We build garden machines that a large tool brand sells under its own name, and the brand reopens our price every year.
It now wants a robotic lawn mower for small and medium gardens, to run on the dock and boundary wire that it already sells.

1. Volume: 40,000 a year. It is a middle-priced product, so cost matters in every piece. Use catalogue sizes for bought parts where possible, so that we can ask several sources each year.
2. Keep a lawn of 600 m² cut, with slopes up to 30%, at 0.35 m/s or more.
3. Run on an 18 V battery at a mean draw of 40 W, for 50 minutes a charge.
4. The owner sets the cutting height from 25 to 45 mm, without tools and without turning the machine over. The setting should hold for the whole lawn, edges included.
5. Somewhere on its outline, the machine must cut to within 30 mm of its own outermost surface, so that little is left to trim by hand.
6. At most 750 mm long, 500 mm wide and 310 mm high, and at most 14 kg. One person carries it.
7. The dock gives 28 V and 2 A through two sprung contacts. They touch the machine on its left and right, on faces 127 mm apart and 211 mm above the ground. It may stop up to 20 mm short or long.
8. It lives outdoors from spring to autumn and is hosed clean: IP45.
9. Safety to EN 50636-2-107. Collision, lifting, tilting and a red stop button on top must each stop it, and the blades must stand within 2 seconds.
10. The owner changes blades with one hand tool. Menu, start and stop are worked from above.

# The design

**What the lawn and the slope ask**

I size the drive at the mass limit. 14 kg on a 30% slope (16.7°), with rolling drag of 0.12 on grass, needs 137 N × (0.287 + 0.115) = 55 N. On two wheels of 124 mm radius that is 3.4 N m each. A 42 mm brushless gearmotor rated at 4.5 N m and 32 rpm covers it and gives 0.42 m/s.

A 220 mm cut at that speed sweeps about 270 m² in 50 minutes. Recharging takes about an hour, so five charges a day sweep 600 m² more than twice. That leaves room for the overlap of an unplanned route.

**One disc can't reach the edge**

A single 220 mm disc moved sideways until it cuts 23 mm from the flank would have its axis at x = 91. At blade height the wheel then stands only about 94 mm from that axis, and the blades need 110. So the main disc stays central, 130 mm behind the axle, and a second disc of 140 mm cuts in the tail. Its blades pass 23 mm from the rear surface. The castors limit its size: about 15 mm remain between the blades' circle and the castors' sweep.

The price is that the machine must turn its tail to the edge, and that this disc has a fixed height of 45 mm. A second lift would add a screw, a motor, a bellows and moving guard teeth for a narrow strip.

**Large wheels in front, castors behind**

With driven wheels in front, 248 mm wheels meet ruts and kerbs before the 74 mm castors do. Rear drive would grip better uphill. I estimate the centre of mass at 100 mm behind the axle and 120 mm up. Climbing forward, the drive wheels then carry 54% of the weight and need a grip of about 0.6; in reverse, about 0.4. The tread therefore has two rows of 20 lugs.

Each gearmotor sits in a PA6-GF30 housing that enters the hull's side wall on a gasket. The shaft runs in a 6801 bearing behind a lip seal. At level standing, 41 N acts 24 mm outside the shoulder of the 10 mm seat with its flat: 980 N mm / 85 mm³ = 12 MPa, and soft stainless steel yields at about 200 MPa, which leaves room for shocks.

**A dry hull under a loose body**

Electrics sit in a tub and an upper chassis of PP-GF30 with 4 mm walls. Between them a 4 mm sponge cord is squeezed to 2.8 mm by 16 screws that stand outside it. The castor bearings also lie outside the cord.

For collisions, a pressure strip would have to run round nearly 2 m of outline, and it wouldn't notice lifting. Instead an ASA body floats on four sprung posts. It shifts 8 mm backward, 5 mm forward and 3 mm sideways, then ribs in it meet rubber buffers on the chassis, of which there are three. Two magnets in the body tell Hall sensors on the main board that it has shifted.

When the body is lifted, plungers in the posts rise 8 mm, and Hall sensors read them through the hull's wall, so no hole is needed. The four lift springs then pull with about 27 N (0.45 N/mm × 15 mm each), far less than the chassis weighs. The body thus signals before the wheels leave the ground.

**Moving the cutter, not the machine**

Raising the whole chassis on its wheels would mean lifting over 100 N. The cutter alone weighs about 11 N. Its motor stands in a cup that slides 35 mm, from 20 to 55 mm of cutting height, and an EPDM bellows closes the gap. A hand knob would need another sealed shaft through the lid, so a small gearmotor turns a 10 × 1.5 screw through 59:17 gears, at 2 mm/s and with 150 N rated. The lead angle is 3°, below the friction angle, so the height holds without current.

The left rod guides in two bronze bushes. The right one only prevents turning and stands in slots, so that moulding shrinkage can't bind it. The bushes' middles are 15 mm apart and 122 mm above the blades, so a side push of 20 N on the disc puts about 160 N on each. That is the cost of a low machine. The nut also pushes 52 mm beside this rod, so the guide jams once friction passes 15.4 / (2 × 52) = 0.15; oiled bronze has about 0.1.

**Blades that swing, and stop**

Both motors drive their discs directly: 40 W at 2,300 rpm and 20 W at 3,000 rpm. Each disc carries three blades of 0.6 mm hardened steel that swing back when they strike something. A free-turning aluminium plate under the main disc slides on the grass. Through its three 12 mm holes the blade screws are reached with a 2.5 mm key.

The stop button, a lost magnet or the watchdog drops a latch that shorts the motors without the controller. The main disc has brake transistors of its own for this current. I estimate one second to standstill. Behind the edge disc, guard teeth leave gaps of at most 7 mm.

**Processes at 40,000 a year**

At this volume injection moulding suits nearly every shape. It builds bosses, ribs and sockets into the walls, which a thermoformed body would need glued on. The skins are ASA for sun and rain. Chassis parts are PP-GF30, which takes up hardly any water; the blade discs, the drive housings and the lift's yoke and frame are of tougher PA6-GF30. Moulding asks for draft everywhere, and for slides at the wheel ports.

Flat metal parts are stamped, wheel and disc hubs sintered, castor stems bent from 8 mm rod. Bearings are 608, 688 and 6801; O-rings, shaft seals and all screws but the blade screws and the threaded lift screw are catalogue sizes too.

**Current, cables and dock**

40 W for 0.83 h is 33 Wh. Five 18650 cells of 2 Ah would give 36 Wh, and fall short once a tenth of that is lost. Cells of 2.5 Ah have the same size and give 18 V × 2.5 Ah = 45 Wh. All drives at their rating take 7.1 A, and about 13 A at their limits, behind a 15 A fuse. Two positive leads share that, 7.5 A a pin on 9 A contacts.

The dock's contacts meet brass strips on a tower at the nose. Docking may push the body back by its 8 mm, so the strips are 2 × (20 + 8) = 56 mm long; with 46 mm, only 15 of the 20 mm asked would remain on that side. A looped lead runs from there to a sealed plug in the tub's front wall. No two plugs with different pins fit the same socket. Cables to the lid have loops, so they are plugged while it is held above the tub.

**Building and opening it**

Vent, swivel bearings, charging plug and battery go into the tub first, then the wheel drives and the edge motor, then the cutter with its lift, bellows and main board. The upper chassis is filled separately with display, controls and posts, plugged in and screwed down. Guards, handle, discs and wheels follow. The body is built aside, pressed onto four balls, and its lead is screwed on through the handle's opening.

For service the body pulls off again. The battery lies inside the hull, so changing it means opening the seal.

**Against the brief**

- Price: not costed. The motors and the display still need second sources.
- 600 m²: met on swept area; the route is to be tested.
- Speed: met, 0.42 m/s.
- 30% slope: torque met; grip on wet grass to be tested. Below 0.6, the mower must climb in reverse or carry more weight in front.
- 18 V, 40 W, 50 minutes: met in capacity, 45 Wh against 33, and still 36 after losing a fifth. That mowing draws only 40 W isn't shown: the main disc alone takes 47 W at its rating, so the mean must be measured.
- Cutting height: met by the main disc, 20 to 55 mm. Missed at the edge, which stays at 45 mm. Only a second lift would cure that, and it must lower the guard teeth with the edge motor, since they end 36 mm above the ground: is the strip worth its price to you?
- Edge within 30 mm: met at the tail, 23 mm.
- Size: met, about 680 × 450 × 280 mm. Mass: met, 12.4 kg estimated.
- Carrying: met, by a handle under the nose that is screwed to the chassis.
- Dock: met in width and length; strips 127 mm apart allow 28 mm either way with the body centred on its posts. If docking pushes the body back by its 8 mm, the 20 mm asked remain on that side, with nothing to spare, and this is to be tested. The strips end only 2 mm above the 211 mm asked, and the tread's 6 mm lugs can sink further: the wheels need a hard plate in the dock, or the strips more height.
- IP45: to be tested, above all beside the wheel ports, where rim screws are 120 mm apart.
- Safety standard and 2 seconds: to be tested, including reach under the guards. Tilting is read by an accelerometer on the main board, whose trip angle is still to be set. Stop on lifting: missed at the handle, which raises the chassis and leaves the posts at rest. It must get a sprung grip with a Hall sensor that stops the blades at the first pull. Still to be worked out are how the grip's movement reaches a sensor in the dry hull, about 70 mm behind the bar, and how mud is kept from jamming it.
- Blade change and controls: met, with one 2.5 mm key, and with dial, start key and stop button on top.
- Weak spots: the short cutter guide, whose bushes must stand further apart if it jams, and about 7 W of motor heat (2.6 A × 18 V − 40 W) in a closed plastic cup, to be tested.

The model that follows has neither the handle's sprung grip and sensor nor a lift for the edge motor. Without the former it can't be released, nor before you have decided on the latter.

design.py (build123d, millimetres) builds the pieces and their assembly, and ends with product, the parts list, where each made piece names the folder of its shop programs. Its other words: bodies: what moves as one, the first standing still; joins: how the copies of a body hold; joints: a tree, each at 0 in the pose drawn; stops: copies that meet at the end of a range; loops: pins that close a linkage; couples: gears, screws, belts and cables; rolls: how it runs on the floor; springs: their two ends; cables: drawn only; order: each copy with the way it comes from, and how far; show: about six seconds of the product at work; along: threaded on before the wire is fixed; slings: cloth or cord fast to two bodies; bends: pressed aside as the other moves; limbs: a latch, tab or flap that bends as part of its piece; yearly: how many are made in a year; spec: the ratings, loads, sizes and flows of such a product; drives: what moves each axis. Part 1 of 4:

FILE: design.py
"""Robotic lawn mower with front drive, floating body, height-adjustable main disc and an edge disc in the tail.

x is the mower's right, y forward, z up; the origin lies on the ground under the middle of the drive axle.
"""

import math
import multiprocessing
from functools import cache

from build123d import *


CUT = Mode.SUBTRACT
FOOT = (Align.CENTER, Align.CENTER, Align.MIN)
DRAFT = 1
PIN_DRAFT = 0.6
LEAST_DRAFT = 0.55
ROOT = 0.7  # radius at the root of a rib or a boss
SIDES = (-1, 1)

# ---------------------------------------------------------------- Body: the skins, as nets of (x, y, z) on the right half

# Rows from tail to nose, each with the length of its blend (0: it flows through).
# Across: middle, edge of the spine, valley, foot of the wing, ridge, shoulder, side wall, hem.
BODY_NET = (
    (0, ((0, -440, 90), (35, -439, 90), (55, -437, 90), (66, -436, 90), (76, -434, 90), (86, -432, 90), (100, -430, 70), (114, -427, 40))),
    (0, ((0, -432, 172), (35, -431, 172), (55, -429, 172), (68, -427, 172), (80, -424, 172), (92, -421, 172), (105, -419, 150), (126, -411, 70))),
    (8, ((0, -419, 217), (35, -418, 217), (55, -416, 216), (68, -414, 215), (82, -412, 214), (100, -408, 213), (114, -405, 172), (138, -392, 90))),
    (0, ((0, -362, 237), (62, -362, 234), (82, -362, 229), (94, -362, 225), (108, -362, 220), (133, -361, 209), (146, -361, 167), (158, -361, 90))),
    (0, ((0, -305, 247), (88, -305, 241), (106, -305, 234), (118, -305, 228), (136, -305, 218), (162, -305, 202), (174, -305, 158), (182, -305, 90))),
    (0, ((0, -245, 251), (98, -245, 243), (114, -245, 235), (126, -245, 229), (147, -245, 216), (179, -245, 192), (191, -245, 150), (197, -245, 90))),
    (0, ((0, -190, 254), (94, -190, 247), (110, -190, 237), (127, -190, 231), (151, -190, 214), (192, -186, 184), (204, -184, 147), (209, -184, 90))),
    (0, ((0, -145, 256), (90, -145, 250), (105, -145, 239), (126, -145, 237), (156, -145, 235), (204, -145, 219), (222, -147, 150), (224, -147, 90))),
    (15, ((0, -55, 257), (82, -55, 252), (100, -55, 241), (126, -55, 242), (162, -55, 283), (213, -55, 273), (220, -55, 205), (224, -55, 90))),
    (0, ((0, 20, 250), (73, 20, 246), (95, 20, 236), (124, 20, 236), (163, 20, 272), (213, 20, 263), (220, 20, 200), (224, 20, 90))),
    (14, ((0, 90, 228), (69, 90, 225), (93, 90, 215), (122, 90, 213), (164, 92, 247), (213, 92, 241), (220, 92, 190), (224, 92, 90))),
    (8, ((0, 160, 180), (62, 160, 176), (92, 159, 168), (120, 158, 164), (160, 160, 162), (203, 159, 162), (220, 148, 128), (224, 142, 90))),
    (7, ((0, 223, 159), (56, 221, 158), (92, 215, 157), (118, 206, 156), (152, 192, 156), (184, 177, 155), (210, 164, 122), (222, 154, 70))),
    (0, ((0, 233, 128), (60, 231, 128), (97, 226, 128), (125, 218, 128), (161, 200, 128), (186, 184, 124), (204, 172, 100), (219, 164, 50))),
    (0, ((0, 244, 90), (60, 242, 90), (98, 236, 90), (127, 228, 90), (163, 211, 90), (184, 198, 80), (201, 184, 55), (216, 174, 20))),
)
BODY_BLENDS = (0, 6, 0, 7, 9, 7, 0, 0)
BODY_HEM = 105

# Rows from the top down: tab, seam, upper edge of the scoop, its lip, its root, the sill's edge, hem. Across: from the middle of the tail to the arch.
# The sill widens steadily toward the arches, so that the band draws off backward
BAND_NET = (
    (0, ((0, -420, 212), (55, -417, 212), (99, -408, 212), (124, -380, 212), (155, -318, 212), (175, -255, 212), (187, -212, 212), (196, -180, 212), (212, -144, 212), (220, -90, 212))),
    (0, ((0, -432, 174), (55, -429, 174), (104, -418, 174), (134, -382, 170), (169, -318, 161), (189, -255, 153), (199, -212, 149), (207, -180, 147), (221, -144, 147), (223, -90, 147))),
    (3, ((0, -437, 156), (55, -433, 156), (100, -423, 156), (136, -383, 147), (173, -318, 138), (194, -255, 128), (204, -212, 121), (213, -180, 107), (221, -144, 107), (223, -90, 107))),
    (0, ((0, -434, 128), (55, -430, 128), (101, -420, 128), (130, -381, 119), (165, -318, 112), (187, -255, 108), (197, -212, 106), (213, -180, 102), (221, -144, 102), (223, -90, 102))),
    (2, ((0, -433, 117), (55, -429, 117), (101, -419, 117), (122, -378, 109), (156, -317, 103), (178, -255, 100), (190, -212, 99), (212, -180, 96), (220, -144, 96), (222, -90, 96))),
    (4, ((0, -439, 103), (57, -435, 103), (109, -424, 103), (160, -386, 97), (203, -322, 91), (214, -260, 89), (218, -212, 90), (220, -180, 90), (222, -144, 90), (224, -90, 90))),
    (0, ((0, -434, 20), (57, -430, 20), (108, -419, 20), (155, -382, 20), (198, -320, 20), (209, -260, 20), (212, -212, 20), (213, -180, 20), (215, -144, 20), (217, -90, 20))),
)
BAND_BLENDS = (0, 0, 4, 0, 0, 0, 6, 6, 0, 0)

# Rows from the top down; across from the middle of the nose to the arch.
BUMPER_NET = (
    (0, ((0, 229, 142), (60, 227, 142), (120, 217, 142), (172, 195, 142), (210, 163, 142), (219, 143, 142), (221, 100, 142))),
    (6, ((0, 243, 98), (60, 241, 98), (122, 234, 98), (176, 207, 98), (212, 168, 98), (221, 140, 98), (223, 100, 98))),
    (0, ((0, 232, 40), (60, 230, 40), (118, 222, 40), (170, 196, 40), (206, 160, 40), (217, 132, 40), (219, 100, 40))),
)
BUMPER_BLENDS = (0, 0, 0, 0, 0, 0, 0)

# Rows from back to front; across: middle, crown, edge, flank, foot.
TOWER_NET = (
    (0, ((0, 78, 140), (30, 78, 140), (58, 77, 140), (70, 77, 130), (80, 78, 110))),
    (4, ((0, 86, 233), (35, 86, 232), (65, 85, 229), (72, 85, 195), (82, 87, 130))),
    (0, ((0, 114, 219), (32, 114, 218), (55, 114, 216), (72, 114, 192), (92, 114, 135))),
    (0, ((0, 155, 216), (30, 155, 215), (52, 155, 214), (62, 155, 180), (118, 155, 135))),
    (6, ((0, 205, 212), (28, 204, 211), (50, 201, 210), (58, 203, 172), (88, 202, 130))),
    (0, ((0, 221, 140), (30, 220, 140), (52, 218, 140), (64, 217, 130), (84, 215, 110))),
)
TOWER_BLENDS = (0, 0, 5, 0, 0)

SHELL_WALL = 3
COVER_WALL = 2
COVER_BED = 2.3  # depth of the shell's bed for the covers
BED_WALL = 2.2
SEAM = 1
TOWER_WALL = 2.5

# Side views, as (y, z, corner radius)
ARCH_FROM = 180
ARCH = ((-108, 20), (-136, 110, 30), (-147, 152, 25), (-56, 240, 45), (14, 241, 120), (84, 218, 40), (147, 131, 8), (113, 20))
BAND_SEAM = ((-100, 141), (-460, 179))
BAND_HEM = ((-100, 45), (-294, 48, 50), (-352, 78, 60), (-400, 82), (-460, 83))
BUMPER_SEAM = ((100, 127), (260, 131))
BUMPER_HEM = ((100, 51), (175, 55, 200), (260, 71))
BAND_TAB = ((106, 166), (85, 199, 6))  # seen from behind: x, z
TAB_Y = -408
TAB_FIELD = ((89, 169, 3), (75, 193, 4))  # sunk in it

# Plans of the right half, as (x, y, corner radius)
COVER_EDGE = ((100, -244, 8), (162, -280, 8), (184, -188, 100), (202, -118, 150), (206, -41, 8), (182, -21, 8), (181, 50, 8), (204, 80, 20), (196, 160, 10), (150, 185, 100), (106, 204, 150), (55, 215, 200))
SPINE_EDGE = ((86, -114), (67, 12, 14))
HATCH_BACK = (56, -143, 14)
NAME_PLATE = ((65, 22, 8), (62, 75, 6))
GRIP = ((100, -261, 3), (149, -291, 3), (156, -278))
GRIP_RECESS = ((104, -245, 239), (152, -273, 210))  # the ends of its steep side, under the cover's edge
GRIP_SIZE = (15, 8)  # it runs out over this width; depth
WELL_RIM = ((61, -146, 18), (108, -302, 70), (64, -400, 18))
WELL_FLOOR = ((44, -175, 8), (65, -310, 30), (48, -386, 8))
WELL_RIM_Z = (266, 239)  # at its front and back
WELL_FLOOR_Z = (238, 220)

# Tower: the ledges over the contacts, and the sunk field under each
LEDGE_Y = (139, 198)
LEDGE_X = (46, 62)
LEDGE_TOP = (214, 212.5)
LEDGE_UNDER = 209
LEDGE_GROOVE = (2.4, 1)  # in the crown, round each ledge: width, depth
TOWER_FOOT = ((62.9, 82), (59.9, 106, 40), (64.1, 140, 80), (70.3, 163.5, 25), (68.7, 182, 100), (61.9, 220))  # in plan: each flank ends here in a land
TOWER_FIELD = ((140, 204, 1), (197, 167, 1), (195, 204, 1))
CONTACT_AT = (56, 169)
CONTACT_T = 1.2
CONTACT_LENGTH = 56  # the dock's 20 either way, and the 8 by which docking may push the body back
CONTACT_REACH = (-26, 0, 5.2, 7.6)  # tongue's end, blade's root, start of the bend, outside of the lip
CONTACT_LIP = 4
CONTACT_TONGUE = 9.5  # blade terminal 9.5 x 1.2
CONTACT_LUG = (-12, -10.05, 0.6)  # staked out of each edge of the tongue, behind the slot: from, to, height

# Flap under the tail
FLAP_R = 490
FLAP_BACK = -438
FLAP_Z = (33, 81)
FLAP_HALF = (117, 111)
FLAP_LEAN = 2
FLAP_WALL = 3.5
FLAP_FIELD = ((66, 38), (49, 78))
FLAP_SCREW = (70, -419, 95)
FLAP_SEAT = (84, 108)  # the rib in the band that each ear lies on
FLAP_GUSSET = 9
FLAP_RIBS = (37, 70)
FLAP_RIB_DEPTH = 4

# Screws of the body, on the right half: x, y and the height of the face that is clamped
COVER_SCREWS = ((140, -225, 203), (140, -60, 240), (135, 146, 160))
HATCH_SCREWS = ((50, -115, 238), (45, -10, 235))
PLATE_SCREWS = ((42, 48, 225),)
TOWER_SCREWS = ((36, 116, 200),)
TOWER_PEDESTAL = (0, 182, 192)
BAND_SCREWS = ((182, -193, 148), (139, -335, 163), (70, -402, 191))
BUMPER_SCREWS = ((160, 166, 125), (70, 202, 126))
BOSS_BRACES = {BAND_SCREWS[0]: 0, BAND_SCREWS[1]: -30, BUMPER_SCREWS[0]: 55, BUMPER_SCREWS[1]: 90}  # the way from a long boss to the wall
LONG_PILOT = 3.6
BED_FLOOR = 2.5
LUG_T = 2.6
LUG_HALF = 7
LEAD_HOLE = (26, 40, 8, 0, 128)  # for the charging lead, under the tower
SPRUE_HOLE = (8, -75, 252)  # diameter, y, z: drilled under the hatch, where the shell is filled

# ---------------------------------------------------------------- Thread-forming screws: diameter, pilot hole, clearance hole, boss

BIG = (4.2, 3.4, 4.6, 8.6)
MID = (3.5, 2.8, 3.9, 7)
SMALL = (2.9, 2.3, 3.2, 6)

# ---------------------------------------------------------------- Drive wheels: z runs outward from the tread's inner edge

AXLE_Z = 124
WHEEL_X = 174
LUG_R = AXLE_Z
TREAD_R = 118
TREAD_W = 32
TREAD_LUGS = 20
BARREL_R = 112
WHEEL_FACE = 31
FACE_WALL = 2.2
WHEEL_RING = 35
WHEEL_WEB = (16, 19)
WHEEL_WALL = 3.5
SPOKES = 6
SPOKE_TIP = (98, 19, 101)  # radius of its corners, half width, radius of its middle
SPOKE_GAP = (86, 17)  # radius and half width of the flat between two spokes
RING_TIP = (104, 25, 107)
RING_PAD = (105, 19)
RING_NOTCH = (93, 18)
PAD_CORE = ((29, 88), (29, 99.5), (19, 101.8))  # the hollow behind each pad
SPOKE_SLOT = (53, 92, 12)
SPOKE_HOLLOW = ((62, 9), (92, 25))
CAP_R = (35, 27.5)  # to the corners: foot, top
CAP_Z = (25, 38)
CAP_SEAT_R = 37
CAP_BEAD = 0.5
COVER_DISH = ((30, 29), (110, 35))
COVER_SKIN = 2.2
COVER_GAP = 0.9  # round the cover: room for the stub of its gate, and for the pocket's corner
POCKET_CORNER = 0.8
WHEEL_SCREW_R = 48
WHEEL_SCREW_ANGLE = 15
HUB_AF = 24
HUB_Z = (-8, -5, 16)
HUB_FLANGE = 38

# Wheel drive: z runs outward from the gearmotor's face
DRIVE_X = 150
DRIVE_D = 42
DRIVE_LENGTH = 98
MOTOR_PCD = 36
MOTOR_PILOT = 18
DRIVE_SHAFT = (11.97, 10, 4, 8)  # journal (12 f7: it slides into the 6801 bearing), seat, flat from the axis, thread
DRIVE_STEPS = (16, 42.5, 55)
DRIVE_FLANGE = -26
DRIVE_SCREWS = (32, 14)
DRIVE_BEARING = 4
DRIVE_SEAL = (22, 9.5, 14.5)
PORT_D = 46.3
PORT_RING = 53
GASKET_T = 1.5
GASKET_GAP = 1.2
SEAL_WASHER = (4.3, 9, 0.8)

# ---------------------------------------------------------------- Castors

CASTOR_AT = (135, -292)
CASTOR_TRAIL = 22
CASTOR_R = 37
CASTOR_W = 40
CASTOR_CORE_R = 32
TYRE_STRETCH = 0.8
TYRE_RIDGE = ((0, -3.5), (1.2, -2.2), (1.2, 0.2), (0, 1.5))  # it presses into the tyre and keeps it on: height, place along the axle
CASTOR_HOLES = (22.5, 12)  # radius, diameter
STEM_D = 8
STEM_BEND = 12
STEM_LEG = 29
STEM_Z = (83, 142)
STEM_END = 18
CASTOR_BEARINGS = (-13, 8)
SWIVEL_BEARINGS = (99, 130)
CIRCLIP = (7.6, 0.8, 0.9)  # DIN 471 for 8: groove, thickness, width of the groove
SWIVEL_CLIPS = (SWIVEL_BEARINGS[0] - CIRCLIP[1], SWIVEL_BEARINGS[1] + 7.1)
CASTOR_CLIPS = (CASTOR_BEARINGS[0] - CIRCLIP[1], CASTOR_BEARINGS[1] + 5.1)

# ---------------------------------------------------------------- Chassis

WALL = 3
HULL = 4  # wall of the tub, the upper chassis and the guards
TUB = ((56, -392, 15), (80, -368, 15), (80, -296, 15), (112, -256, 15), (112, 108, 15), (84, 126, 15))
FLOOR_Z = 85
RIM_Z = 160
RIM_WIDTH = 7.2
RIM_DEPTH = 7
CORD_D = 4
TONGUE = 1.2  # it squeezes the sponge cord by 30%
GROOVE = (0, 4.6, 4)  # from, to outside the wall; depth
DECK_Z = RIM_Z + HULL
RIM_SCREWS = {(35, -404): 90, (92, -340): 180, (105, -284): 141, (124, -205): 180, (124, -130): 180, (124, -55): 180, (124, 65): 180, (45, 138): 270}  # each with the way to the wall
RIM_EAR = (5.5, 35, 7)  # round each of them: radius, flare, reach toward the wall
RIM_BOSS = 14
GATE_PAD = (14, 14, 2, 123, -95)  # the upper chassis is filled here
OUTRIGGER = ((110, -236), (155, -284, 14), (143, -310, 14), (78, -322))
OUTRIGGER_RIBS = ((108, -250), (77, -308))
FLOOR_RIBS = (-292, -265, -215, -90, 66, 112)
KEEL_RIBS = (75, -265, 20)  # x; from, to
WALL_RIBS = (-245, -205, -165, -130, -55, 74, 100)
LID_RIBS = (-35, -12, 10)
HUMP = ((52, -388, 10), (69, -366, 12), (69, -205, 8), (107, -199, 12), (107, 59, 12))
HUMP_Z = 210
HUMP_DRAFT = 3
VENT_AT = (0, 95)
VENT_D = 22
VENT_SCREW = 17.5
VENT_FOOT = FLOOR_Z - 6
TUB_DRAFT = 1.5
INLET_Z = 118  # the panel plug for the charging lead, in the front wall, where a hand reaches it from below
INLET_THREAD = (16, 1.5)
INLET_TOP = 26  # the axis of the lead, from the wall
SWIVEL_WELL = 23.6  # at its mouth, which a cap closes
HANDLE = ((47, 196, 12), (47, 56, 6), (73, 56, 6), (73, 220, 12))  # under the nose: the mower is carried by its chassis
HANDLE_DEPTH = 16
HANDLE_SCREWS = ((60, FLOOR_RIBS[-2]), (60, FLOOR_RIBS[-1]))
CLIPS = ((90, -90), (90, -180))

# ---------------------------------------------------------------- Cutters: heights are counted from the blades

CUT_RANGE = (20, 55)
CUT_HEIGHT = 40
CUT_R = 110
CUTTER_Y = -130
EDGE_HEIGHT = 45
EDGE_R = 70
EDGE_Y = -345
BLADE = (35, 18, 0.6)
BLADE_HOLE = (7, 5.6)  # from the inner end, diameter
BLADE_REACH = BLADE[0] - BLADE_HOLE[0]
BLADE_BEVEL = 20
BLADE_SHOULDER = (5, 1.2)
BLADE_HEAD = (9.6, 2.2)
BLADE_THREAD = 6.4
BLADE_RELIEF = (3.1, 1)  # diameter, length
BLADE_KEY = (2.5, 1.8)  # across flats, depth
BLANK_D = 3.55  # an M4 thread before rolling
DISC_CROWN = 9
DISC_T = 3
DISC_RIM = 10
DISC_SCREW_R = 21
HUB_LEVELS = (3, 12, 18, 20)  # pilot, flange, boss, top
HUB_DIAMETERS = (12.4, 52, 18)
SPINDLE = (10, 8, 3.2)  # journal, seat, flat from the axis
SPINDLE_BORE = (SPINDLE[1] + 0.06, SPINDLE[2] + 0.03)
CUP_Z = (28, 128)
CUP_R = 30
CUP_FLANGE = 42
CUP_SCREW_R = 37
MOTOR_Z = CUP_Z[0] + WALL
PILOT_SEAL = (1.5, 1.9, 1.2)  # O-ring round a motor's pilot: cord; width and depth of its groove
CUTTER_MOTOR = (50, 54)
EDGE_MOTOR = (42, 46)
EDGE_SCREW_R = 36
SKID_D = 186
SKID_T = 2
SKID_Z = -4
SKID_SCREW_R = 15.5
SKID_BORE = 18
SKID_ACCESS = 12
SPINDLE_WASHER = (4.3, 12, 1)

# Guard round the main disc
SHROUD_R = (68, 124)
SHROUD_HEM = (48, 66)  # at the back and sides, in front
SHROUD_MOUTH = 70  # from the axis to where the hem rises
SHROUD_SCREWS = ((KEEL_RIBS[0], CUTTER_Y - 68), (KEEL_RIBS[0], CUTTER_Y + 68))

# Edge guard
GUARD = ((84, -400, 3), (92, -412, 2), (105, -412, 2), (105, -348, 4), (60, -284, 10))
GUARD_SCREWS = ((58, -312), (54, -366))
COMB_X = 103
COMB_Y = (-405, 12.5, 5)  # first tooth, pitch, teeth
COMB_Z = (44, 68)
COMB_FIN = 9  # behind each tooth
REAR_COMB = (75, 9, 11)  # an arc of teeth behind the flap keeps fingers from the blades: radius, pitch in degrees, teeth
REAR_COMB_TIP = 36

# Height drive
DOME_R = 65
DOME_Z = 118
DOME_HOLE = 33.5
ROD_X = 52
ROD_Z = 123
ROD_LENGTH = 70
SLEEVE_Z = 110
SLEEVE_D = 16.4
BUSH = (8.05, 11, 8)  # sintered bronze, one in each end of the left sleeve: bore as fitted, outside, length
ROD_SLOT = (9.4, 8.15, 3.5)  # the right rod only keeps yoke and frame from turning, so their shrinkage doesn't bind: length, width, corners
BUSH_SUNK = 0.3
FRAME_Z = 189
YOKE_TOP = FRAME_Z - CUT_RANGE[1]
YOKE_ARM = ((31, -28), (ROD_X + 9.5, -7, 6), (ROD_X + 9.5, 7, 6), (31, 28))
BUSH_Z = (SLEEVE_Z + BUSH_SUNK, YOKE_TOP - BUSH_SUNK - BUSH[2])
FRAME_LEGS = (42, 40)
FRAME_FOOT = 136
GEAR_MODULE = 1.5
GEAR_TEETH = (59, 17)
GEAR_BACKLASH = 0.15
LIFT_BEARING_Z = (191, 196)  # it stands on a lip, which bears the cutter's weight and the drive's pull
BEARING_PLATE = (14.4, 1, 14)  # over its outer ring: hole, thickness, its screws from the axis
GEAR_Z = (198, 197, 204)  # foot of the hub, foot of the teeth, top
GEAR_SEAT = 7.5
GEAR_CENTRES = GEAR_MODULE * sum(GEAR_TEETH) / 2
LIFT_THREAD = (10, 1.5)
LIFT_SCREW_Z = (142, LIFT_BEARING_Z[0], 204.5)
LIFT_CLIP = LIFT_BEARING_Z[1]
NUT = (15, 20, 118, 120, 132)  # body, flange; bottom, shoulder, top
LIFT_MOTOR = (25, 52, 17)  # diameter, length, distance of its screws
LEAD_OUT = (112, 113)  # the notch for the motor's lead: angle, height
HOME_Y = -34
BELLOWS_R = (35, 48)  # valleys, crests
BELLOWS_WALL = 1.3
BELLOWS_FLANGE = (54, 2, 1.6)  # radius; thickness free and squeezed
BELLOWS_BEAD = (1.6, 1)  # under the flange's edge: width, height
BELLOWS_RING = (50.5, 61, 5)  # it clamps the flange under the dome's roof: radii, thickness
RING_SCREWS = (57.5, 8)  # radius, count

# ---------------------------------------------------------------- Posts of the floating body

POSTS = ((92, -228), (92, 86))
LIFT_TRAVEL = 8
BUMP_GAP = (3, 5, 8)  # the body gives so far sideways, forward and backward, until ribs in the bumper and the band meet three rubber buffers
STOP_RIBS = (91, 103)  # at the height of the blow, so that it doesn't lift the body; they stay on the buffers when the body is lifted
FRONT_HORN = (60, 208)  # the buffers sit on horns: two on the handle, one on the comb guard
REAR_HORN = (0, -405)
HORN_D = 15
BUFFER = (25, 30, 0.5)  # diameter, height, stretch
BUMP_MAGNET = (72, 45.5, 213)  # two hang from the shell, over Hall sensors on the main board's top edge
POST_FLOOR = 142
POST_WELL_R = 10.4
POST_SEAL = (23, 1.5)  # O-ring under each cap: bore, cord
POST_CAP_R = 15.5
POST_SCREW = 18.5
PLUNGER_R = (10, 5.5, 4.18)
PLUNGER_Z = (145, 170, 174.5)
STUD_Z = (183.5, 188, 190)
STUD_NECK = 2.7
BALL = (201, 5)
TETHER = (1.5, 4, 4)  # a wire rope ties each stud to its plunger: rope; diameter and length of its swaged stops
TETHER_Z = (PLUNGER_Z[1] - 2, BALL[0] - 1)  # the faces on which they bear
SOCKET_Z = (196, 208)
SOCKET_R = 7.8
SOCKET_THROAT = 3.8
SOCKET_VENT = 3  # lets the air out as the ball goes in
SOCKET_PLATE = (6.1, 2.2, 16.5)  # under each socket: radius of its hole, thickness, its screws from the axis
SOCKET_PILOTS = (22, 10)  # depth of their holes in the shell: rear, front
BOOT_R = (8, 11.8)  # cuffs, crests
BOOT_STRETCH = 0.45
LIFT_SPRING = (1, 18, 4, 26)  # wire, outside, active coils, free length
BEND_SPRING = (1.8, 11.9, 4, 19)
BEND_Z = (PLUNGER_Z[1] + STUD_Z[1]) / 2
BUMP_ANGLES = [round(math.degrees(math.asin(gap / (BALL[0] - BEND_Z))), 1) for gap in (-BUMP_GAP[1], BUMP_GAP[2])]  # the posts lean so far

# ---------------------------------------------------------------- Controls

WINDOW = ((28, -329, 6), (47, -306, 10), (35, -185, 4))
WINDOW_Z = (219, 221.5)
WINDOW_SEAT = (-2.2, 1)  # the sealing face, from the outline
WINDOW_STEP = 220.2
WINDOW_TAB = (14, 0.6, 0.6)  # it is filled here, clear of its gasket: width, reach beyond the flange, room for the gate's stub
WINDOW_FOAM = (3.2, 2)  # its gasket: free, squeezed
DIAL_SHAFT = 6
SHAFT_SEAL = (5.8, 1.5, 8.4)  # O-ring round that shaft: bore, cord, its seat
ENCODER = (12.5, 13.4, 6.5, 7, 30)  # PEC11R: body; lengths of bush and shaft over it
DIAL_PUSH = 0.5
DIAL_Y = -293
DIAL_TOP = 237
DIAL_R = (12, 14, 19, 27)  # top, knob, skirt, bezel
DIAL_NOTCHES = 8  # in the skirt
START = (36, 13, 3, 0, -254)
SWITCH_HEIGHT = 13
KEY_GAP = 0.4
KEY_TILT = 2.4  # it closes the gap and the switch's 0.25 of travel
STOP = ((37, -373, 7), (43, -338, 6))
STOP_TOP = 224
STOP_TRAVEL = 4  # the sensors trip at about a third of it
STOP_PINS = (22, -355)
STOP_STEP = (47, -333.5, 203.5)  # in the upper chassis: half width, front, floor
STOP_STEP_OPEN = -366  # behind this, the step runs right across
STOP_SPRING = (0.7, 10, 6, 25)
CONSOLE = ((50, -384, 6), (63, -364, 8), (63, -166, 8))
CONSOLE_Z = (213, 215.5)
CONSOLE_RIM = ((-290, 216.5), (-160, 231))  # its top, seen from the side: it closes the gap under the body
CONSOLE_SCREWS = ((57, -178), (57, -240), (57, -350))

# ---------------------------------------------------------------- Battery and boards

BOARD_T = 1.6
BOARD_CORNER = 3
BATTERY = (70, 95, 22)
BATTERY_AT = (0, -12, 90)
BRACKET_SCREW = (45, -42)
BATTERY_PAD = (40, 30, 3)
BATTERY_PITCH = 4.2  # of the pins in its plug (Mini-Fit Jr.)
BATTERY_PINS = {1: ("white", "red", "red"), -1: ("black", "black", "black")}  # the leads of the upper and the lower row
BRACKET_Z = BATTERY_AT[2] + BATTERY[2] + 2
MAIN_BOARD = (196, 108)
MAIN_AT = (0, 47.6, 150)
MAIN_PLUGS = {"left wheel": (-82, 23), "cutter": (-59, 23), "display": (-30, 23), "lift": (4, 23), "rear sensors": (28, 23), "edge": (56, 23), "right wheel": (82, 23), "battery": (-8, 40)}
MAIN_BACK_PLUGS = {"front sensors": (-20, -41), "charge": (14, -33)}
BOARD_RIBS = (51, 73)  # under the board
BOARD_GUIDE = (4, 158)  # a slot at each end: how far it reaches over the board, its top
BOARD_CATCHES = (45, 88)  # ribs in the lid, whose slots open downward
BOARD_FUNNEL = (4, 8)  # their lead-in: to each side, length
PANEL_BOARD = (104, 180)
PANEL_AT = (0, -277, 195.9)
PANEL_TOP = PANEL_AT[2] + BOARD_T
PANEL_SCREWS = ((47, -200), (48, -323))
PANEL_PLUG = (-25, 76)
DISPLAY = (69, 50, 0, 0, -217)
DISPLAY_PINS = 31
ENCODER_TABS = (2.8, 1.5, 0.25, 5.6)  # slots for the encoder's tabs: length, width, x, y from its shaft
SENSOR_BOARD = (200, 26)
SENSOR_Z = 135.9
SENSOR_SCREW = 70
SENSOR_PLUG = (40, 0)
SOCKET_HEIGHT = 10
PLUG_Z = (3, 17)
# No plug fits a socket with other pins than its own. For each kind: the plug's width and depth, and where it is used
PLUGS = {
    "Eight-way": (13, 6.4, ("left wheel", "right wheel")), "Ten-way": (16, 6.4, ("cutter",)), "Twelve-way": (19, 6.4, ("edge",)), "Four-way": (7, 6.4, ("charge",)),
    "Seven-way": (17.8, 4.2, ("lift",)), "Five-way": (12.8, 4.2, ("rear sensors", "front sensors", "rear board", "front board")),
    "Ribbon": (17.4, 6.4, ("display", "panel")), "Battery": (12.6, 8.4, ("battery",)),
}

# ---------------------------------------------------------------- Sketches and forms that the pieces share


def both(half):
    """A whole outline from its right half."""
    return (*half, *((-x, *rest) for x, *rest in reversed(half) if x))


def mirrored(points):
    """The points and their twins on the left."""
    return [(side * x, *rest) for x, *rest in points for side in SIDES if x or side > 0]


def polar(radius, angle):
    return radius * math.cos(math.radians(angle)), radius * math.sin(math.radians(angle))


def slope(height, angle=DRAFT):
    return abs(height) * math.tan(math.radians(angle))


def corners(points):
    """For each corner: its place, its radius, and the unit ways to the corners before and after."""
    spots = [Vector(p[0], p[1]) for p in points]
    return [(p, (*points[k], 0)[2], (spots[k - 1] - p).normalized(), (spots[(k + 1) % len(spots)] - p).normalized()) for k, p in enumerate(spots)]


def grown(points, by):
    """The outline moved outward by so much, its radii with it."""
    turn = math.copysign(1, sum(a[0] * b[1] - a[1] * b[0] for a, b in zip(points, (*points[1:], points[0]))))
    moved = []
    for p, radius, back, on in corners(points):
        first, second = Vector(-back.Y, back.X) * turn, Vector(on.Y, -on.X) * turn
        q = p + (first + second) * (by / (1 + first.dot(second)))
        moved.append((q.X, q.Y, radius and max(radius + by * math.copysign(1, on.cross(back).Z * turn), 0.5)))
    return tuple(moved)


def sketch(points, plane=Plane.XY):
    """A face through (x, y) or (x, y, corner radius); the plane may be a height."""
    runs = []
    for p, radius, back, on in corners(points):
        half = math.radians(back.get_angle(on) / 2)
        reach = radius / math.tan(half)
        runs.append((p + back * reach, p + (back + on).normalized() * radius * (1 / math.sin(half) - 1), p + on * reach) if radius else (p,))
    edges = []
    for run, after in zip(runs, runs[1:] + runs[:1]):
        edges += [Edge.make_three_point_arc(*run)] if len(run) == 3 else []
        edges.append(Edge.make_line(run[-1], after[0]))
    face = Face(Wire(edges))
    return (plane if isinstance(plane, Plane) else Plane.XY.offset(plane)) * (face if face.normal_at().Z > 0 else -face)


def section(points):
    """A face through (radius, z) for a revolve about z."""
    return sketch(points, Plane.XZ)


def oblong(width, length, radius=0, x=0, y=0):
    return tuple((x + a * width / 2, y + b * length / 2, radius) for a, b in ((1, -1), (1, 1), (-1, 1), (-1, -1)))


def drafted(points, start, end, draft=DRAFT):
    """A prism with the outline at the height start, which narrows toward the height end."""
    return Solid.make_loft([sketch(points, start).outer_wire(), sketch(grown(points, -slope(end - start, draft)), end).outer_wire()], ruled=True)


def turned(points):
    return Solid.revolve(section(points), 360, Axis.Z)


def peg(diameter, start, end, draft=DRAFT):
    """A round prism with this diameter at the height start, which narrows toward the height end."""
    return turned(((0, start), (diameter / 2, start), (diameter / 2 - slope(end - start, draft), end), (0, end)))


def across(points, reach=300):
    """A side view (y, z) drawn out to both sides."""
    return Solid.extrude(sketch(points, Plane.YZ.offset(-reach)), (2 * reach, 0, 0))


def from_behind(points, start, end):
    """A back view (x, z) drawn out along y."""
    return Solid.extrude(sketch(points, Plane.XZ.offset(-start)), (0, end - start, 0))


def along_y(shape, x, y, z):
    """A feature that was drawn along z, laid along +y."""
    return Plane((x, y, z), (1, 0, 0), (0, 1, 0)) * shape


def disc_face(diameter):
    return Face(Wire.make_circle(diameter / 2))


def flatted_face(diameter, flat):
    """A circle with a flat, so far from its middle."""
    reach = math.sqrt(diameter**2 / 4 - flat**2)
    a, b = Vector(flat, reach), Vector(flat, -reach)
    return Face(Wire([Edge.make_three_point_arc(a, (-diameter / 2, 0), b), Edge.make_line(b, a)]))


def flatted(diameter, flat, start, end):
    return Solid.extrude(Pos(0, 0, start) * flatted_face(diameter, flat), (0, 0, end - start))


def hexagon(corner_radius, rounding=0):
    return tuple((*polar(corner_radius, 60 * k), rounding) for k in range(6))


def ring(inner, outer, start, end):
    """A plain tube between two diameters."""
    return turned(((inner / 2, start), (outer / 2, start), (outer / 2, end), (inner / 2, end)))


def around(shape, count, first=0):
    return [Rot(0, 0, first + 360 * k / count) * shape for k in range(count)]


def rib(a, b, start, end, thick=2.2):
    """A drafted rib from a to b in plan, with its root at the height start."""
    a, b = Vector(a), Vector(b)
    side = Vector(-(b - a).Y, (b - a).X).normalized() * thick / 2
    return drafted(tuple((p.X, p.Y) for p in (a - side, b - side, b + side, a + side)), start, end, 0.6)


def at_height(part, z):
    return part.edges().filter_by_position(Axis.Z, z - 0.01, z + 0.01).filter_by(lambda e: e.bounding_box().size.Z < 0.01)


def rounded(solid, z, radius):
    """The solid with its edges at the height z rounded."""
    return solid.fillet(radius, at_height(solid, z))


def inside_corners(part, *heights):
    """The edges, at these heights or else all, along which two faces meet in a sharp hollow."""
    faces = {}
    for face in part.faces():
        for edge in face.edges():
            faces.setdefault(edge, []).append((face, edge))

    def hollow(edge):
        (first, run), (second, _) = faces[edge][0], faces[edge][-1]
        spot = run @ 0.5
        return first.normal_at(spot).cross(second.normal_at(spot)).dot(run % 0.5) < -0.5

    return [edge for edge in ([e for z in heights for e in at_height(part, z)] if heights else faces) if hollow(edge)]


def roots(part, features):
    """The inside corners in which these ribs, bosses or shelves meet the part."""
    boxes = [(feature, feature.bounding_box(optimal=False)) for feature in features]

    def touches(spot):
        return any(all(a - 0.01 < v < b + 0.01 for a, v, b in zip(box.min, spot, box.max)) and feature.distance_to(spot) < 0.01 for feature, box in boxes)

    return [edge for edge in inside_corners(part) if touches(edge @ 0.5)]


def clear_of(edges, spots, radius):
    """The edges that lie, in plan, further than the radius from all these spots."""
    return [edge for edge in edges if min(math.dist(tuple(edge @ 0.5)[:2], spot[:2]) for spot in spots) > radius]


def blended(points, blends):
    """A control polygon in which each blended point is split in two, so far along its edges."""
    return [q for k, (p, blend) in enumerate(zip(points, blends)) for q in ([p + (n - p) * min(blend / (n - p).length, 1 / 3) for n in (points[k - 1], points[k + 1])] if blend else [p])]


def spans(points):
    """The quadratic arcs of a control polygon."""
    return [(a if k == 0 else (a + p) / 2, p, b if k == len(points) - 3 else (p + b) / 2) for k, (a, p, b) in enumerate(zip(points, points[1:], points[2:]))]


def sheet(net, blends, depth):
    """The smooth sheet over a net and its mirror image, sunk by depth: a number, or a function of the place."""
    rows = [blended([Vector(-x, y, z) for x, y, z in row[:0:-1]] + [Vector(p) for p in row], blends[:0:-1] + blends) for _, row in net]
    grid = list(zip(*(blended(column, [blend for blend, _ in net]) for column in zip(*rows))))

    def sunk(i, j):
        p = grid[i][j]
        normals = [((grid[i][j + b] - p) * b).cross((grid[i + a][j] - p) * a).normalized() for a in SIDES for b in SIDES if 0 <= i + a < len(grid) and 0 <= j + b < len(grid[0])]
        mean = sum(normals, Vector()) / len(normals)
        return p - mean * ((depth(p) if callable(depth) else depth) / mean.dot(mean))

    strips = zip(*(spans([sunk(i, j) for j in range(len(grid[0]))]) for i in range(len(grid))))
    return Shell([Face.make_bezier_surface([list(arc) for arc in patch]) for strip in strips for patch in zip(*(spans(column) for column in zip(*strip)))])


def under(skin, low, high):
    """What the sheet encloses of the box from low to high."""
    box = Solid.make_box(*(Vector(high) - Vector(low)), Plane(low))
    return min(box.split(skin, keep=Keep.ALL), key=lambda s: s.bounding_box(optimal=False).size.X)


@cache
def body_form(depth=0):
    return under(sheet(BODY_NET, BODY_BLENDS, depth), (-300, -500, BODY_HEM), (300, 300, 320))


@cache
def body_room(less=0):
    """The room inside the shell, which lies deeper under the covers' bed."""
    def depth(p):
        on_top = p.Z > (150 if p.Y > 150 else 160) and abs(p.X) < 215 and -330 < p.Y < 228
        return (COVER_BED + BED_WALL if on_top else SHELL_WALL) - less

    return body_form(depth)


@cache
def band_form(depth=0):
    return under(sheet(BAND_NET, BAND_BLENDS, -depth), (-300, -500, 30), (300, -102, 204))


@cache
def bumper_form(depth=0):
    return under(sheet(BUMPER_NET, BUMPER_BLENDS, depth), (-300, 108, 46), (300, 300, 136))


@cache
def tower_form(depth=0):
    return under(sheet(TOWER_NET, TOWER_BLENDS, depth), (-200, 0, 150), (200, 300, 300))


# ---------------------------------------------------------------- Body


def upright(points):
    return drafted(points, 120, 300, 0)


def tilted(half, heights, wider=0, lower=0):
    """A plan laid on the plane that falls from its first point to its last."""
    front, back = half[0][1], half[-1][1]
    fall = math.atan2(heights[0] - heights[1], front - back)
    points = [(x, (y - front) / math.cos(fall), r) for x, y, r in grown(both(half), wider)]
    return sketch(points, Plane((0, front, heights[0] - lower), (1, 0, 0), (0, -math.sin(fall), math.cos(fall))))


def well(wider=0, lower=0):
    """The funnel in the tail in which the controls lie."""
    return Solid.make_loft([tilted(half, heights, wider, lower).outer_wire() for half, heights in ((WELL_FLOOR, WELL_FLOOR_Z), (WELL_RIM, WELL_RIM_Z))], ruled=True)


def arches():
    cutter = Solid.extrude(sketch(ARCH, Plane.YZ.offset(ARCH_FROM)), (100, 0, 0))
    return [cutter, cutter.mirror(Plane.YZ)]


def beyond(line, z, shift=0):
    """All that lies between a line of the side view and the height z."""
    return across((*((y, height + shift, *radius) for y, height, *radius in line), (line[-1][0], z), (line[0][0], z)))


def tab(wider=0):
    return from_behind(grown(both(BAND_TAB), wider), BAND_SEAM[1][0] - 5, TAB_Y)


def shell_trims():
    """What the arches, the band and the bumper take from the shell."""
    middle = across(((BAND_SEAM[0][0] - 5, 0), (BUMPER_SEAM[0][0] + 5, 0), (BUMPER_SEAM[0][0] + 5, 120), (BAND_SEAM[0][0] - 5, 120)))
    return [*arches(), beyond(BAND_SEAM, 0, SEAM / 2), tab(SEAM), beyond(BUMPER_SEAM, 0, SEAM / 2), middle]


def placed(points, make):
    """A feature at each (x, y, z) and its twin; make is given the height."""
    return [Pos(x, y) * make(z) for x, y, z in mirrored(points)]


BED_SCREWS = COVER_SCREWS + HATCH_SCREWS + PLATE_SCREWS + TOWER_SCREWS
BED = both((HATCH_BACK, SPINE_EDGE[0], *GRIP, *COVER_EDGE[1:]))


def bed_cups(wall):
    """The cups in the shell in which the covers' bosses stand."""
    return placed(BED_SCREWS, lambda z: rounded(peg(MID[3] + 1.2 + 2 * wall, z - wall, z + 32, -DRAFT), z - wall, 0.6))


def pedestal(wall):
    x, y, z = TOWER_PEDESTAL
    return Pos(x, y) * rounded(peg(16 - 2 * wall, z - wall, z - 40, -1.5), z - wall, ROOT)


def socket_screws():
    return [(x + side * SOCKET_PLATE[2], y) for x, y in mirrored(POSTS) for side in SIDES]


def socket_tube():
    """It hangs from the shell, takes a ball socket up to a step, and has a boss on each side for the socket's plate."""
    (low, step), reach = SOCKET_Z, SOCKET_PLATE[2]
    with BuildPart() as tube:
        add([peg(2 * SOCKET_R + 4, low, 260, -PIN_DRAFT), *(Pos(side * reach, 0) * peg(2 * SMALL[0], low, 260, -LEAST_DRAFT) for side in SIDES), drafted(oblong(2 * reach, 1.4), low, 260, -LEAST_DRAFT)])
        revolve(section(((0, low), (SOCKET_R + 0.5, low), (SOCKET_R, low + 0.5), (SOCKET_R - 0.1, step), (SOCKET_R - 0.9, step), (SOCKET_R - 1.5, 260), (0, 260))), Axis.Z, mode=CUT)
    return tube.part


def magnet_boss(z):
    """It hangs from the shell, and takes a magnet up to a step."""
    return turned(((4.1, z), (5.8, z), (6.1, z + 28), (3.1, z + 28), (3.4, z + 3), (4.1, z + 3)))


def grip_recess(wall):
    """A groove behind the cover's wing: one side is steep, the other runs out to the surface."""
    (width, depth), (start, end) = GRIP_SIZE, (Vector(p) for p in GRIP_RECESS)
    run = (end - start).normalized()
    back = Vector(run.Y, -run.X).normalized()
    outline = grown(((0, 6), (0.6, -depth), (4, -depth), (width, -1), (width + 3, 6)), wall)
    ends = [Wire.make_polygon([p + run * way * (wall + 0.1 * v) + back * u + (0, 0, v) for u, v, _ in outline]) for p, way in ((start, -1), (end, 1))]
    groove = Solid.make_loft(ends, ruled=True)
    return [groove, groove.mirror(Plane.YZ)]


def long_boss(z):
    """It hangs from the shell, cored up to the wall."""
    return peg(BIG[3] - 0.4, z, z + 60, -PIN_DRAFT) - peg(LONG_PILOT, z, z + 60, PIN_DRAFT)


def boss_braces():
    """Two ribs from each long boss but the rearmost to the wall, which carry a collision."""
    ribs = [Pos(x, y) * rib((0, 0), polar(50, way + side * 35), z + 70, z + 8, 2.8) for (x, y, z), way in BOSS_BRACES.items() for side in SIDES]
    return [*ribs, *(brace.mirror(Plane.YZ) for brace in ribs)]


@cache
def make_shell():
    screws = BAND_SCREWS + BUMPER_SCREWS
    tubes, bosses = [Pos(*spot) * socket_tube() for spot in mirrored(POSTS)], placed(screws, long_boss)
    with BuildPart() as room:
        add(body_room())
        add([well(SHELL_WALL, 2), *bed_cups(BED_FLOOR), *grip_recess(BED_WALL), *tubes], mode=CUT)
        add(bosses + placed([BUMP_MAGNET], magnet_boss), mode=CUT)
        add([brace - placed(screws, lambda z: peg(LONG_PILOT + 2, z, z + 80, 0)) for brace in boss_braces()], mode=CUT)
    with BuildPart() as shell:
        add(body_form())
        add(upright(BED) - body_form(COVER_BED), mode=CUT)
        add(pedestal(0))
        add(room.part, mode=CUT)
        fillet(roots(shell.part, [well(SHELL_WALL, 2)]), SHELL_WALL / 2)
        fillet(clear_of(roots(shell.part, tubes), mirrored(POSTS), SOCKET_R + 1), SHELL_WALL / 3)
        hanging = [feature & body_room() for feature in boss_braces() + bed_cups(BED_FLOOR)]
        fillet(clear_of(roots(shell.part, [*bosses, *hanging, pedestal(0)]), mirrored(screws), LONG_PILOT / 2 + 1), ROOT)
        add(shell_trims(), mode=CUT)
        add(placed(screws, lambda z: peg(BIG[3] - 0.8, z, z + 7, -DRAFT) - peg(LONG_PILOT + 0.2, z, z + 7, PIN_DRAFT)))
        add(well(), mode=CUT)
        add(Solid.extrude(tilted(WELL_FLOOR, WELL_FLOOR_Z), (0, 0, -5)), mode=CUT)
        add([Pos(x, y) * peg(SMALL[1], SOCKET_Z[0], SOCKET_Z[0] + SOCKET_PILOTS[y > 0], PIN_DRAFT) for x, y in socket_screws()], mode=CUT)
        add([*grip_recess(0), drafted(oblong(*LEAD_HOLE), 230, 175, 0), pedestal(BED_FLOOR), *bed_cups(0)], mode=CUT)
        sprue, y, z = SPRUE_HOLE
        add([Pos(0, y) * peg(sprue, z - 3, z + 3, 0), *placed((*BED_SCREWS, TOWER_PEDESTAL), lambda z: peg(MID[2], z + 1, z - BED_FLOOR - 1, 0))], mode=CUT)
    return shell.part


def cover_plan():
    """Top cover, hatch and name plate in plan."""
    return both((*reversed(SPINE_EDGE), *COVER_EDGE)), both((HATCH_BACK, *SPINE_EDGE)), both(NAME_PLATE)


def cover(plan, screws, *openings):
    """A skin in the shell's bed, with its screw bosses."""
    with BuildPart() as room:
        add(body_form(COVER_WALL))
        add(placed(screws, lambda z: peg(MID[3], z, z + 30, -DRAFT)), mode=CUT)
    with BuildPart() as skin:
        add(body_form() & upright(plan))
        add(room.part, mode=CUT)
        add([*openings, *placed(screws, lambda z: peg(MID[1], z, z + 11.5, PIN_DRAFT))], mode=CUT)
    return skin.part


def tower_opening():
    return upright(oblong(92, 96, 12, 0, 150))


@cache
def make_top_cover():
    plan, _, plate = cover_plan()
    return cover(grown(plan, -SEAM), COVER_SCREWS, upright(grown(plate, SEAM)), tower_opening())


@cache
def make_hatch():
    return cover(grown(cover_plan()[1], -SEAM / 2), HATCH_SCREWS)


@cache
def make_name_plate():
    return cover(cover_plan()[2], PLATE_SCREWS)


def contact_slots():
    x, y = CONTACT_AT
    return [drafted(oblong(30, CONTACT_TONGUE + 0.06, 0, side * (x - 8), y), LEDGE_UNDER, LEDGE_UNDER - CONTACT_T, 0) for side in SIDES]


@cache
def make_tower():
    inner, outer = LEDGE_X
    ends = [sketch(((inner, LEDGE_UNDER), (outer, LEDGE_UNDER), (outer, top - 2), (outer - 4, top), (inner, top)), Plane.XZ.offset(-y)) for y, top in zip(LEDGE_Y, LEDGE_TOP)]
    ledge = Solid.make_loft([end.outer_wire() for end in ends], ruled=True)
    field = Solid.extrude(sketch(TOWER_FIELD, Plane.YZ.offset(40)), (60, 0, 0)) - tower_form(1.2)
    (back, front), (wide, deep) = LEDGE_Y, LEDGE_GROOVE
    groove = drafted(((inner - wide, back - wide, 2), (inner + 5, back - wide), (inner + 5, back), (inner + 0.4, back), (inner + 0.4, front - 2), (inner - wide, front - 2)), LEDGE_UNDER, 222, 0) - tower_form(deep)
    with BuildPart() as room:
        add(tower_form(TOWER_WALL))
        add(placed((*TOWER_SCREWS, TOWER_PEDESTAL), lambda z: peg(MID[3], z, z + 30, -DRAFT)), mode=CUT)
        add([drafted(oblong(14, 16, 1, side * 53, CONTACT_AT[1]), 220, LEDGE_UNDER - 3.5) for side in SIDES], mode=CUT)
    with BuildPart() as tower:
        add(tower_form() & upright(both(TOWER_FOOT)))
        add([field, field.mirror(Plane.YZ)], mode=CUT)
        add([ledge, ledge.mirror(Plane.YZ)])
        add([groove, groove.mirror(Plane.YZ)], mode=CUT)
        add(tower_seat(), mode=CUT)
        add(room.part, mode=CUT)
        add(contact_slots() + placed((*TOWER_SCREWS, TOWER_PEDESTAL), lambda z: peg(MID[1], z, z + 17, PIN_DRAFT)), mode=CUT)
    return tower.part


@cache
def tower_seat():
    """The covers' outside with a little play, where the tower stands on it."""
    return under(sheet(BODY_NET, BODY_BLENDS, -0.3), (-300, 60, BODY_HEM), (300, 300, 320)) - upright(oblong(84, 90, 10, 0, 150))


def tongue_edge():
    (end, root, *_), half = CONTACT_REACH, CONTACT_TONGUE / 2
    return [(end, -half, 1), (root, -half)]


def contact_blank():
    _, root, bend, lip = CONTACT_REACH
    with BuildPart() as blank:
        extrude(sketch(((root, -CONTACT_T), (lip, -CONTACT_T, lip - bend), (lip, CONTACT_LIP), (lip - CONTACT_T, CONTACT_LIP), (lip - CONTACT_T, 0, lip - bend - CONTACT_T), (root, 0)), Plane.XZ), CONTACT_LENGTH / 2, both=True)
        extrude(sketch((*tongue_edge(), *((x, -y, *radius) for x, y, *radius in reversed(tongue_edge())))), -CONTACT_T)
    return blank.part


@cache
def make_contact():
    (start, end, high), half = CONTACT_LUG, CONTACT_TONGUE / 2
    with BuildPart() as contact:
        add(contact_blank())
        for side in SIDES:
            extrude(sketch(((start, side * half), (end, side * half), (end, side * (half + high)))), -CONTACT_T)
    return contact.part


def lugs(screws, way, inner):
    """Shelves inside a bumper that run along its pull, each with a slot for a screw; inner: how many of them lie at the middle wall."""
    shelves, slots = [], []
    for k, (x, y, z) in enumerate(screws):
        length, rise = 140, slope(140, LEAST_DRAFT)
        outer = x + LUG_HALF if k >= len(screws) - inner else 260
        middle, width = (x - LUG_HALF + outer) / 2, outer - x + LUG_HALF
        ends = [sketch(oblong(width + 2 * more, LUG_T + 2 * more, 0, middle, z - 0.07 - LUG_T / 2), Plane.XZ.offset(-(y + way * far))) for far, more in ((-LUG_HALF, -slope(LUG_HALF, LEAST_DRAFT)), (length, rise))]
        shelves.append(Solid.make_loft([end.outer_wire() for end in ends], ruled=True))
        half = BIG[2] / 2
        slots.append(drafted(((x - half - 0.3, y - way * 9), (x + half + 0.3, y - way * 9), (x + half, y + way * half, 2), (x - half, y + way * half, 2)), z + 2, z - 5, 0))
    return [[*solids, *(s.mirror(Plane.YZ) for s in solids)] for solids in (shelves, slots)]


def stop_ribs(plan, way):
    """Level ribs inside a bumper, which thicken along its pull; the plan begins at their tip."""
    tip, root = plan[0][1], plan[-1][1]
    blades = [Solid.make_loft([sketch(oblong(300, 2 + 2 * slope(y - tip, LEAST_DRAFT), 0, 0, z), Plane.XZ.offset(-y)).outer_wire() for y in (tip - way, root + way)], ruled=True) for z in STOP_RIBS]
    return [blade & drafted(plan, FLOOR_Z, FLOOR_Z + BUFFER[1], 0) for blade in blades]

def front_stops():
    """They meet each front buffer from ahead and from outside."""
    (x, y), (side, _, back), radius = FRONT_HORN, BUMP_GAP, BUFFER[0] / 2
    cheek, face = x + radius + side, y + radius + back
    ribs = stop_ribs(((cheek + 9, y - 8), (cheek + 0.1, y - 8), (cheek - 0.2, face, 2), (x - 11, face), (x - 13, y + 42), (cheek + 36, y + 42)), 1)
    return [*ribs, *(stop.mirror(Plane.YZ) for stop in ribs)]


def rear_stops():
    """They meet the rear buffer from behind and from both sides."""
    (_, y), (side, ahead, _), radius = REAR_HORN, BUMP_GAP, BUFFER[0] / 2
    cheek, face = radius + side, y - radius - ahead
    half = ((cheek - 0.1, face, 2), (cheek + 0.1, y + 4.5), (cheek + 5.5, y + 4.5), (cheek + 34, y - 40))
    outline = both(half)
    return stop_ribs((*outline[-3:], *outline[:-3]), -1)


def band_trims():
    """What is taken from the band above and in front, and what below."""
    return [beyond(BAND_SEAM, 300, -SEAM / 2) - tab() - drafted(oblong(2 * (BAND_SCREWS[-1][0] + LUG_HALF + 2), 30, 0, 0, TAB_Y), 180, 195, 0), *arches()], [beyond(BAND_HEM, 0)]


@cache
def make_band():
    shelves, slots = lugs(BAND_SCREWS, -1, 1)
    (x, y, z), (low, high) = FLAP_SCREW, FLAP_SEAT
    seats = [along_y(drafted(oblong(2.2, high - low), 0, -20, -PIN_DRAFT), side * x, y, (low + high) / 2) for side in SIDES]
    bosses = [along_y(peg(MID[3], 0, -20, -DRAFT), side * x, y, z) for side in SIDES]
    with BuildPart() as room:
        add(band_form(SHELL_WALL))
        add(seats, mode=CUT)
        add(shelves + rear_stops() + bosses, mode=CUT)
    with BuildPart() as band:
        add(band_form())
        add(from_behind(both(TAB_FIELD), -450, TAB_Y) - band_form(0.7), mode=CUT)
        add(room.part, mode=CUT)
        for trims in band_trims():
            add(trims, mode=CUT)
        fillet(roots(band.part, rear_stops() + seats + bosses + shelves[::len(BAND_SCREWS)]), ROOT)
        add(slots + [along_y(peg(MID[1], 0, -11, PIN_DRAFT), side * x, y, z) for side in SIDES], mode=CUT)
    return band.part


def bumper_trims():
    return [beyond(BUMPER_SEAM, 300, -SEAM / 2), *arches()], [beyond(BUMPER_HEM, 0)]


@cache
def make_bumper():
    shelves, slots = lugs(BUMPER_SCREWS, 1, 1)
    with BuildPart() as room:
        add(bumper_form(SHELL_WALL))
        add(shelves + front_stops(), mode=CUT)
    with BuildPart() as bumper:
        add(bumper_form())
        add(room.part, mode=CUT)
        for trims in bumper_trims():
            add(trims, mode=CUT)
        fillet(inside_corners(bumper.part), ROOT)
        add(slots, mode=CUT)
    return bumper.part


def flap_form(depth):
    """All that lies in front of the flap's back, sunk by depth."""
    low, high = FLAP_Z
    lean = FLAP_LEAN / (high - low)
    cone = turned(((0, 0), (FLAP_R - depth + lean * low, 0), (FLAP_R - depth - lean * (140 - low), 140), (0, 140)))
    return Pos(0, FLAP_BACK + FLAP_R) * cone


def flap_gusset(x):
    """It runs from the foot of the flap to the top of an ear."""
    (_, y, z), (low, high), front = FLAP_SCREW, FLAP_Z, FLAP_SCREW[1] + WALL + FLAP_GUSSET
    outline = ((FLAP_BACK, low + 4), (y - 5, low + 4), (front, high - 6), (front, z), (y + WALL + 1, FLAP_SEAT[1] - 1), (y + 1, FLAP_SEAT[1] - 1), (y + 1, high - 1), (FLAP_BACK, high - 1))
    blade = along_y(drafted(oblong(3.4, 200), 0, front - FLAP_BACK, PIN_DRAFT), x, FLAP_BACK, z)
    return across(outline) & blade & flap_form(2.2)


@cache
def make_flap():
    x, y, z = FLAP_SCREW
    low, high = FLAP_Z
    with BuildPart() as flap:
        add(from_behind(both(((FLAP_HALF[0], low, 2), (FLAP_HALF[1], high))), -450, -400) & flap_form(0))
        add(flap_form(FLAP_WALL), mode=CUT)
        add(from_behind(both(FLAP_FIELD), -450, -400) - flap_form(1.3), mode=CUT)
        add([(along_y(drafted(oblong(200, 2.8), 0, 30, PIN_DRAFT), 0, FLAP_BACK, at) & flap_form(2)) - flap_form(FLAP_WALL + FLAP_RIB_DEPTH) for at in FLAP_RIBS])
        for side in SIDES:
            bridge = [sketch(oblong(width, WALL, 0, side * x, high - WALL / 2 + rise), Plane.XZ.offset(-at)) for at, width, rise in ((y - 11.2, 20.4, -0.1), (y + WALL, 20, 0.1))]
            loft(bridge, ruled=True)
            add(from_behind(((side * x - 9, high - 1), (side * x + 9, high - 1), (side * x + 9, FLAP_SEAT[1], 1), (side * x - 9, FLAP_SEAT[1], 1)), y, y + WALL))
            add([flap_gusset(side * x + way * 6.6) for way in SIDES])
            add(along_y(peg(MID[2], -1, 5, 0), side * x, y, z), mode=CUT)
    return flap.part


# ---------------------------------------------------------------- Drive wheels


def star(sector):
    """An outline from the points of each sixth: sector(k) gives them about the spoke k, which lies along +x."""
    return tuple((*tuple(Vector(x, y).rotate(Axis.Z, 360 * k / SPOKES))[:2], r) for k in range(SPOKES) for x, y, r in sector(k))


def spoke_points(tip, gap):
    radius, half, middle = tip
    flat = [Vector(gap[0], side * gap[1]).rotate(Axis.Z, 180 / SPOKES) for side in SIDES]
    return [(radius, -half, 4), (middle, 0, 30), (radius, half, 4), *((p.X, p.Y, 5) for p in flat)]


POCKET = star(lambda k: spoke_points(SPOKE_TIP, SPOKE_GAP))
CAP_FOOT = hexagon(CAP_R[0], 15)
CAP_CATCH = CAP_Z[0] - COVER_SKIN - 0.1
HUB_OUTLINE = hexagon(HUB_AF / math.sqrt(3) - 0.1, 1.5)
HUB_BORE = (DRIVE_SHAFT[1] + 0.06, DRIVE_SHAFT[2] + 0.03)
FACE_RING = star(lambda k: spoke_points(RING_TIP, RING_PAD if k % 2 else RING_NOTCH))


def spoke_slot(wider=0):
    start, end, width = SPOKE_SLOT
    return grown(oblong(end - start, width, 2, (start + end) / 2), wider)


@cache
def wheel_form():
    """The barrel with the raised ring on its face, round which the tread is moulded."""
    with BuildPart() as form:
        add([peg(2 * BARREL_R, 0, WHEEL_FACE), drafted(FACE_RING, WHEEL_FACE - 1, WHEEL_RING, 3)])
        fillet(inside_corners(form.part, WHEEL_FACE), FACE_WALL / 2)
    return form.part


@cache
def make_wheel():
    under_web, web = WHEEL_WEB
    under_face, under_pad = WHEEL_FACE - FACE_WALL, WHEEL_RING - WHEEL_WALL + 0.5
    socket, pocket = hexagon(HUB_AF / math.sqrt(3) + 0.1, 1), drafted(grown(POCKET, WHEEL_WALL), WHEEL_RING, under_web)
    ribs = around(rib((14, 0), (BARREL_R, 0), WHEEL_RING, 2, 2.6), SPOKES, 180 / SPOKES)
    with BuildPart() as back:
        add(peg(2 * (BARREL_R - WHEEL_WALL), 0, under_face))
        add([pocket, drafted(grown(socket, 3.8), under_web + 1, HUB_Z[1])], mode=CUT)
        fillet(at_height(back.part, under_face), FACE_WALL / 2)
        fillet(back.faces().filter_by_position(Axis.Z, under_web - 0.01, under_web + 0.01).filter_by(Plane.XY)[0].inner_wires().edges(), WHEEL_WALL / 2)
        add([rounded((core - pocket).solid(), under_pad, FACE_WALL / 2) for core in around(drafted(both(PAD_CORE), under_face - FACE_WALL, under_pad), SPOKES // 2)])
        add(ribs, mode=CUT)
    with BuildPart() as wheel:
        add(wheel_form())
        add(drafted(grown(socket, 3.6), 1, HUB_Z[1]))
        add(rounded(drafted(POCKET, WHEEL_RING, web), web, POCKET_CORNER), mode=CUT)
        add(back.part, mode=CUT)
        fillet(roots(wheel.part, ribs), ROOT)
        add(drafted(grown(socket, 0.15), HUB_Z[1], HUB_Z[2], 0.5), mode=CUT)
        add(around(drafted(spoke_slot(0.5), web, under_web), SPOKES), mode=CUT)
        add(around(Pos(WHEEL_SCREW_R, 0) * peg(SMALL[2], web, under_web, 0), 3, WHEEL_SCREW_ANGLE), mode=CUT)
        add(peg(DRIVE_SHAFT[1] + 0.4, web, under_web, 0), mode=CUT)
    return wheel.part
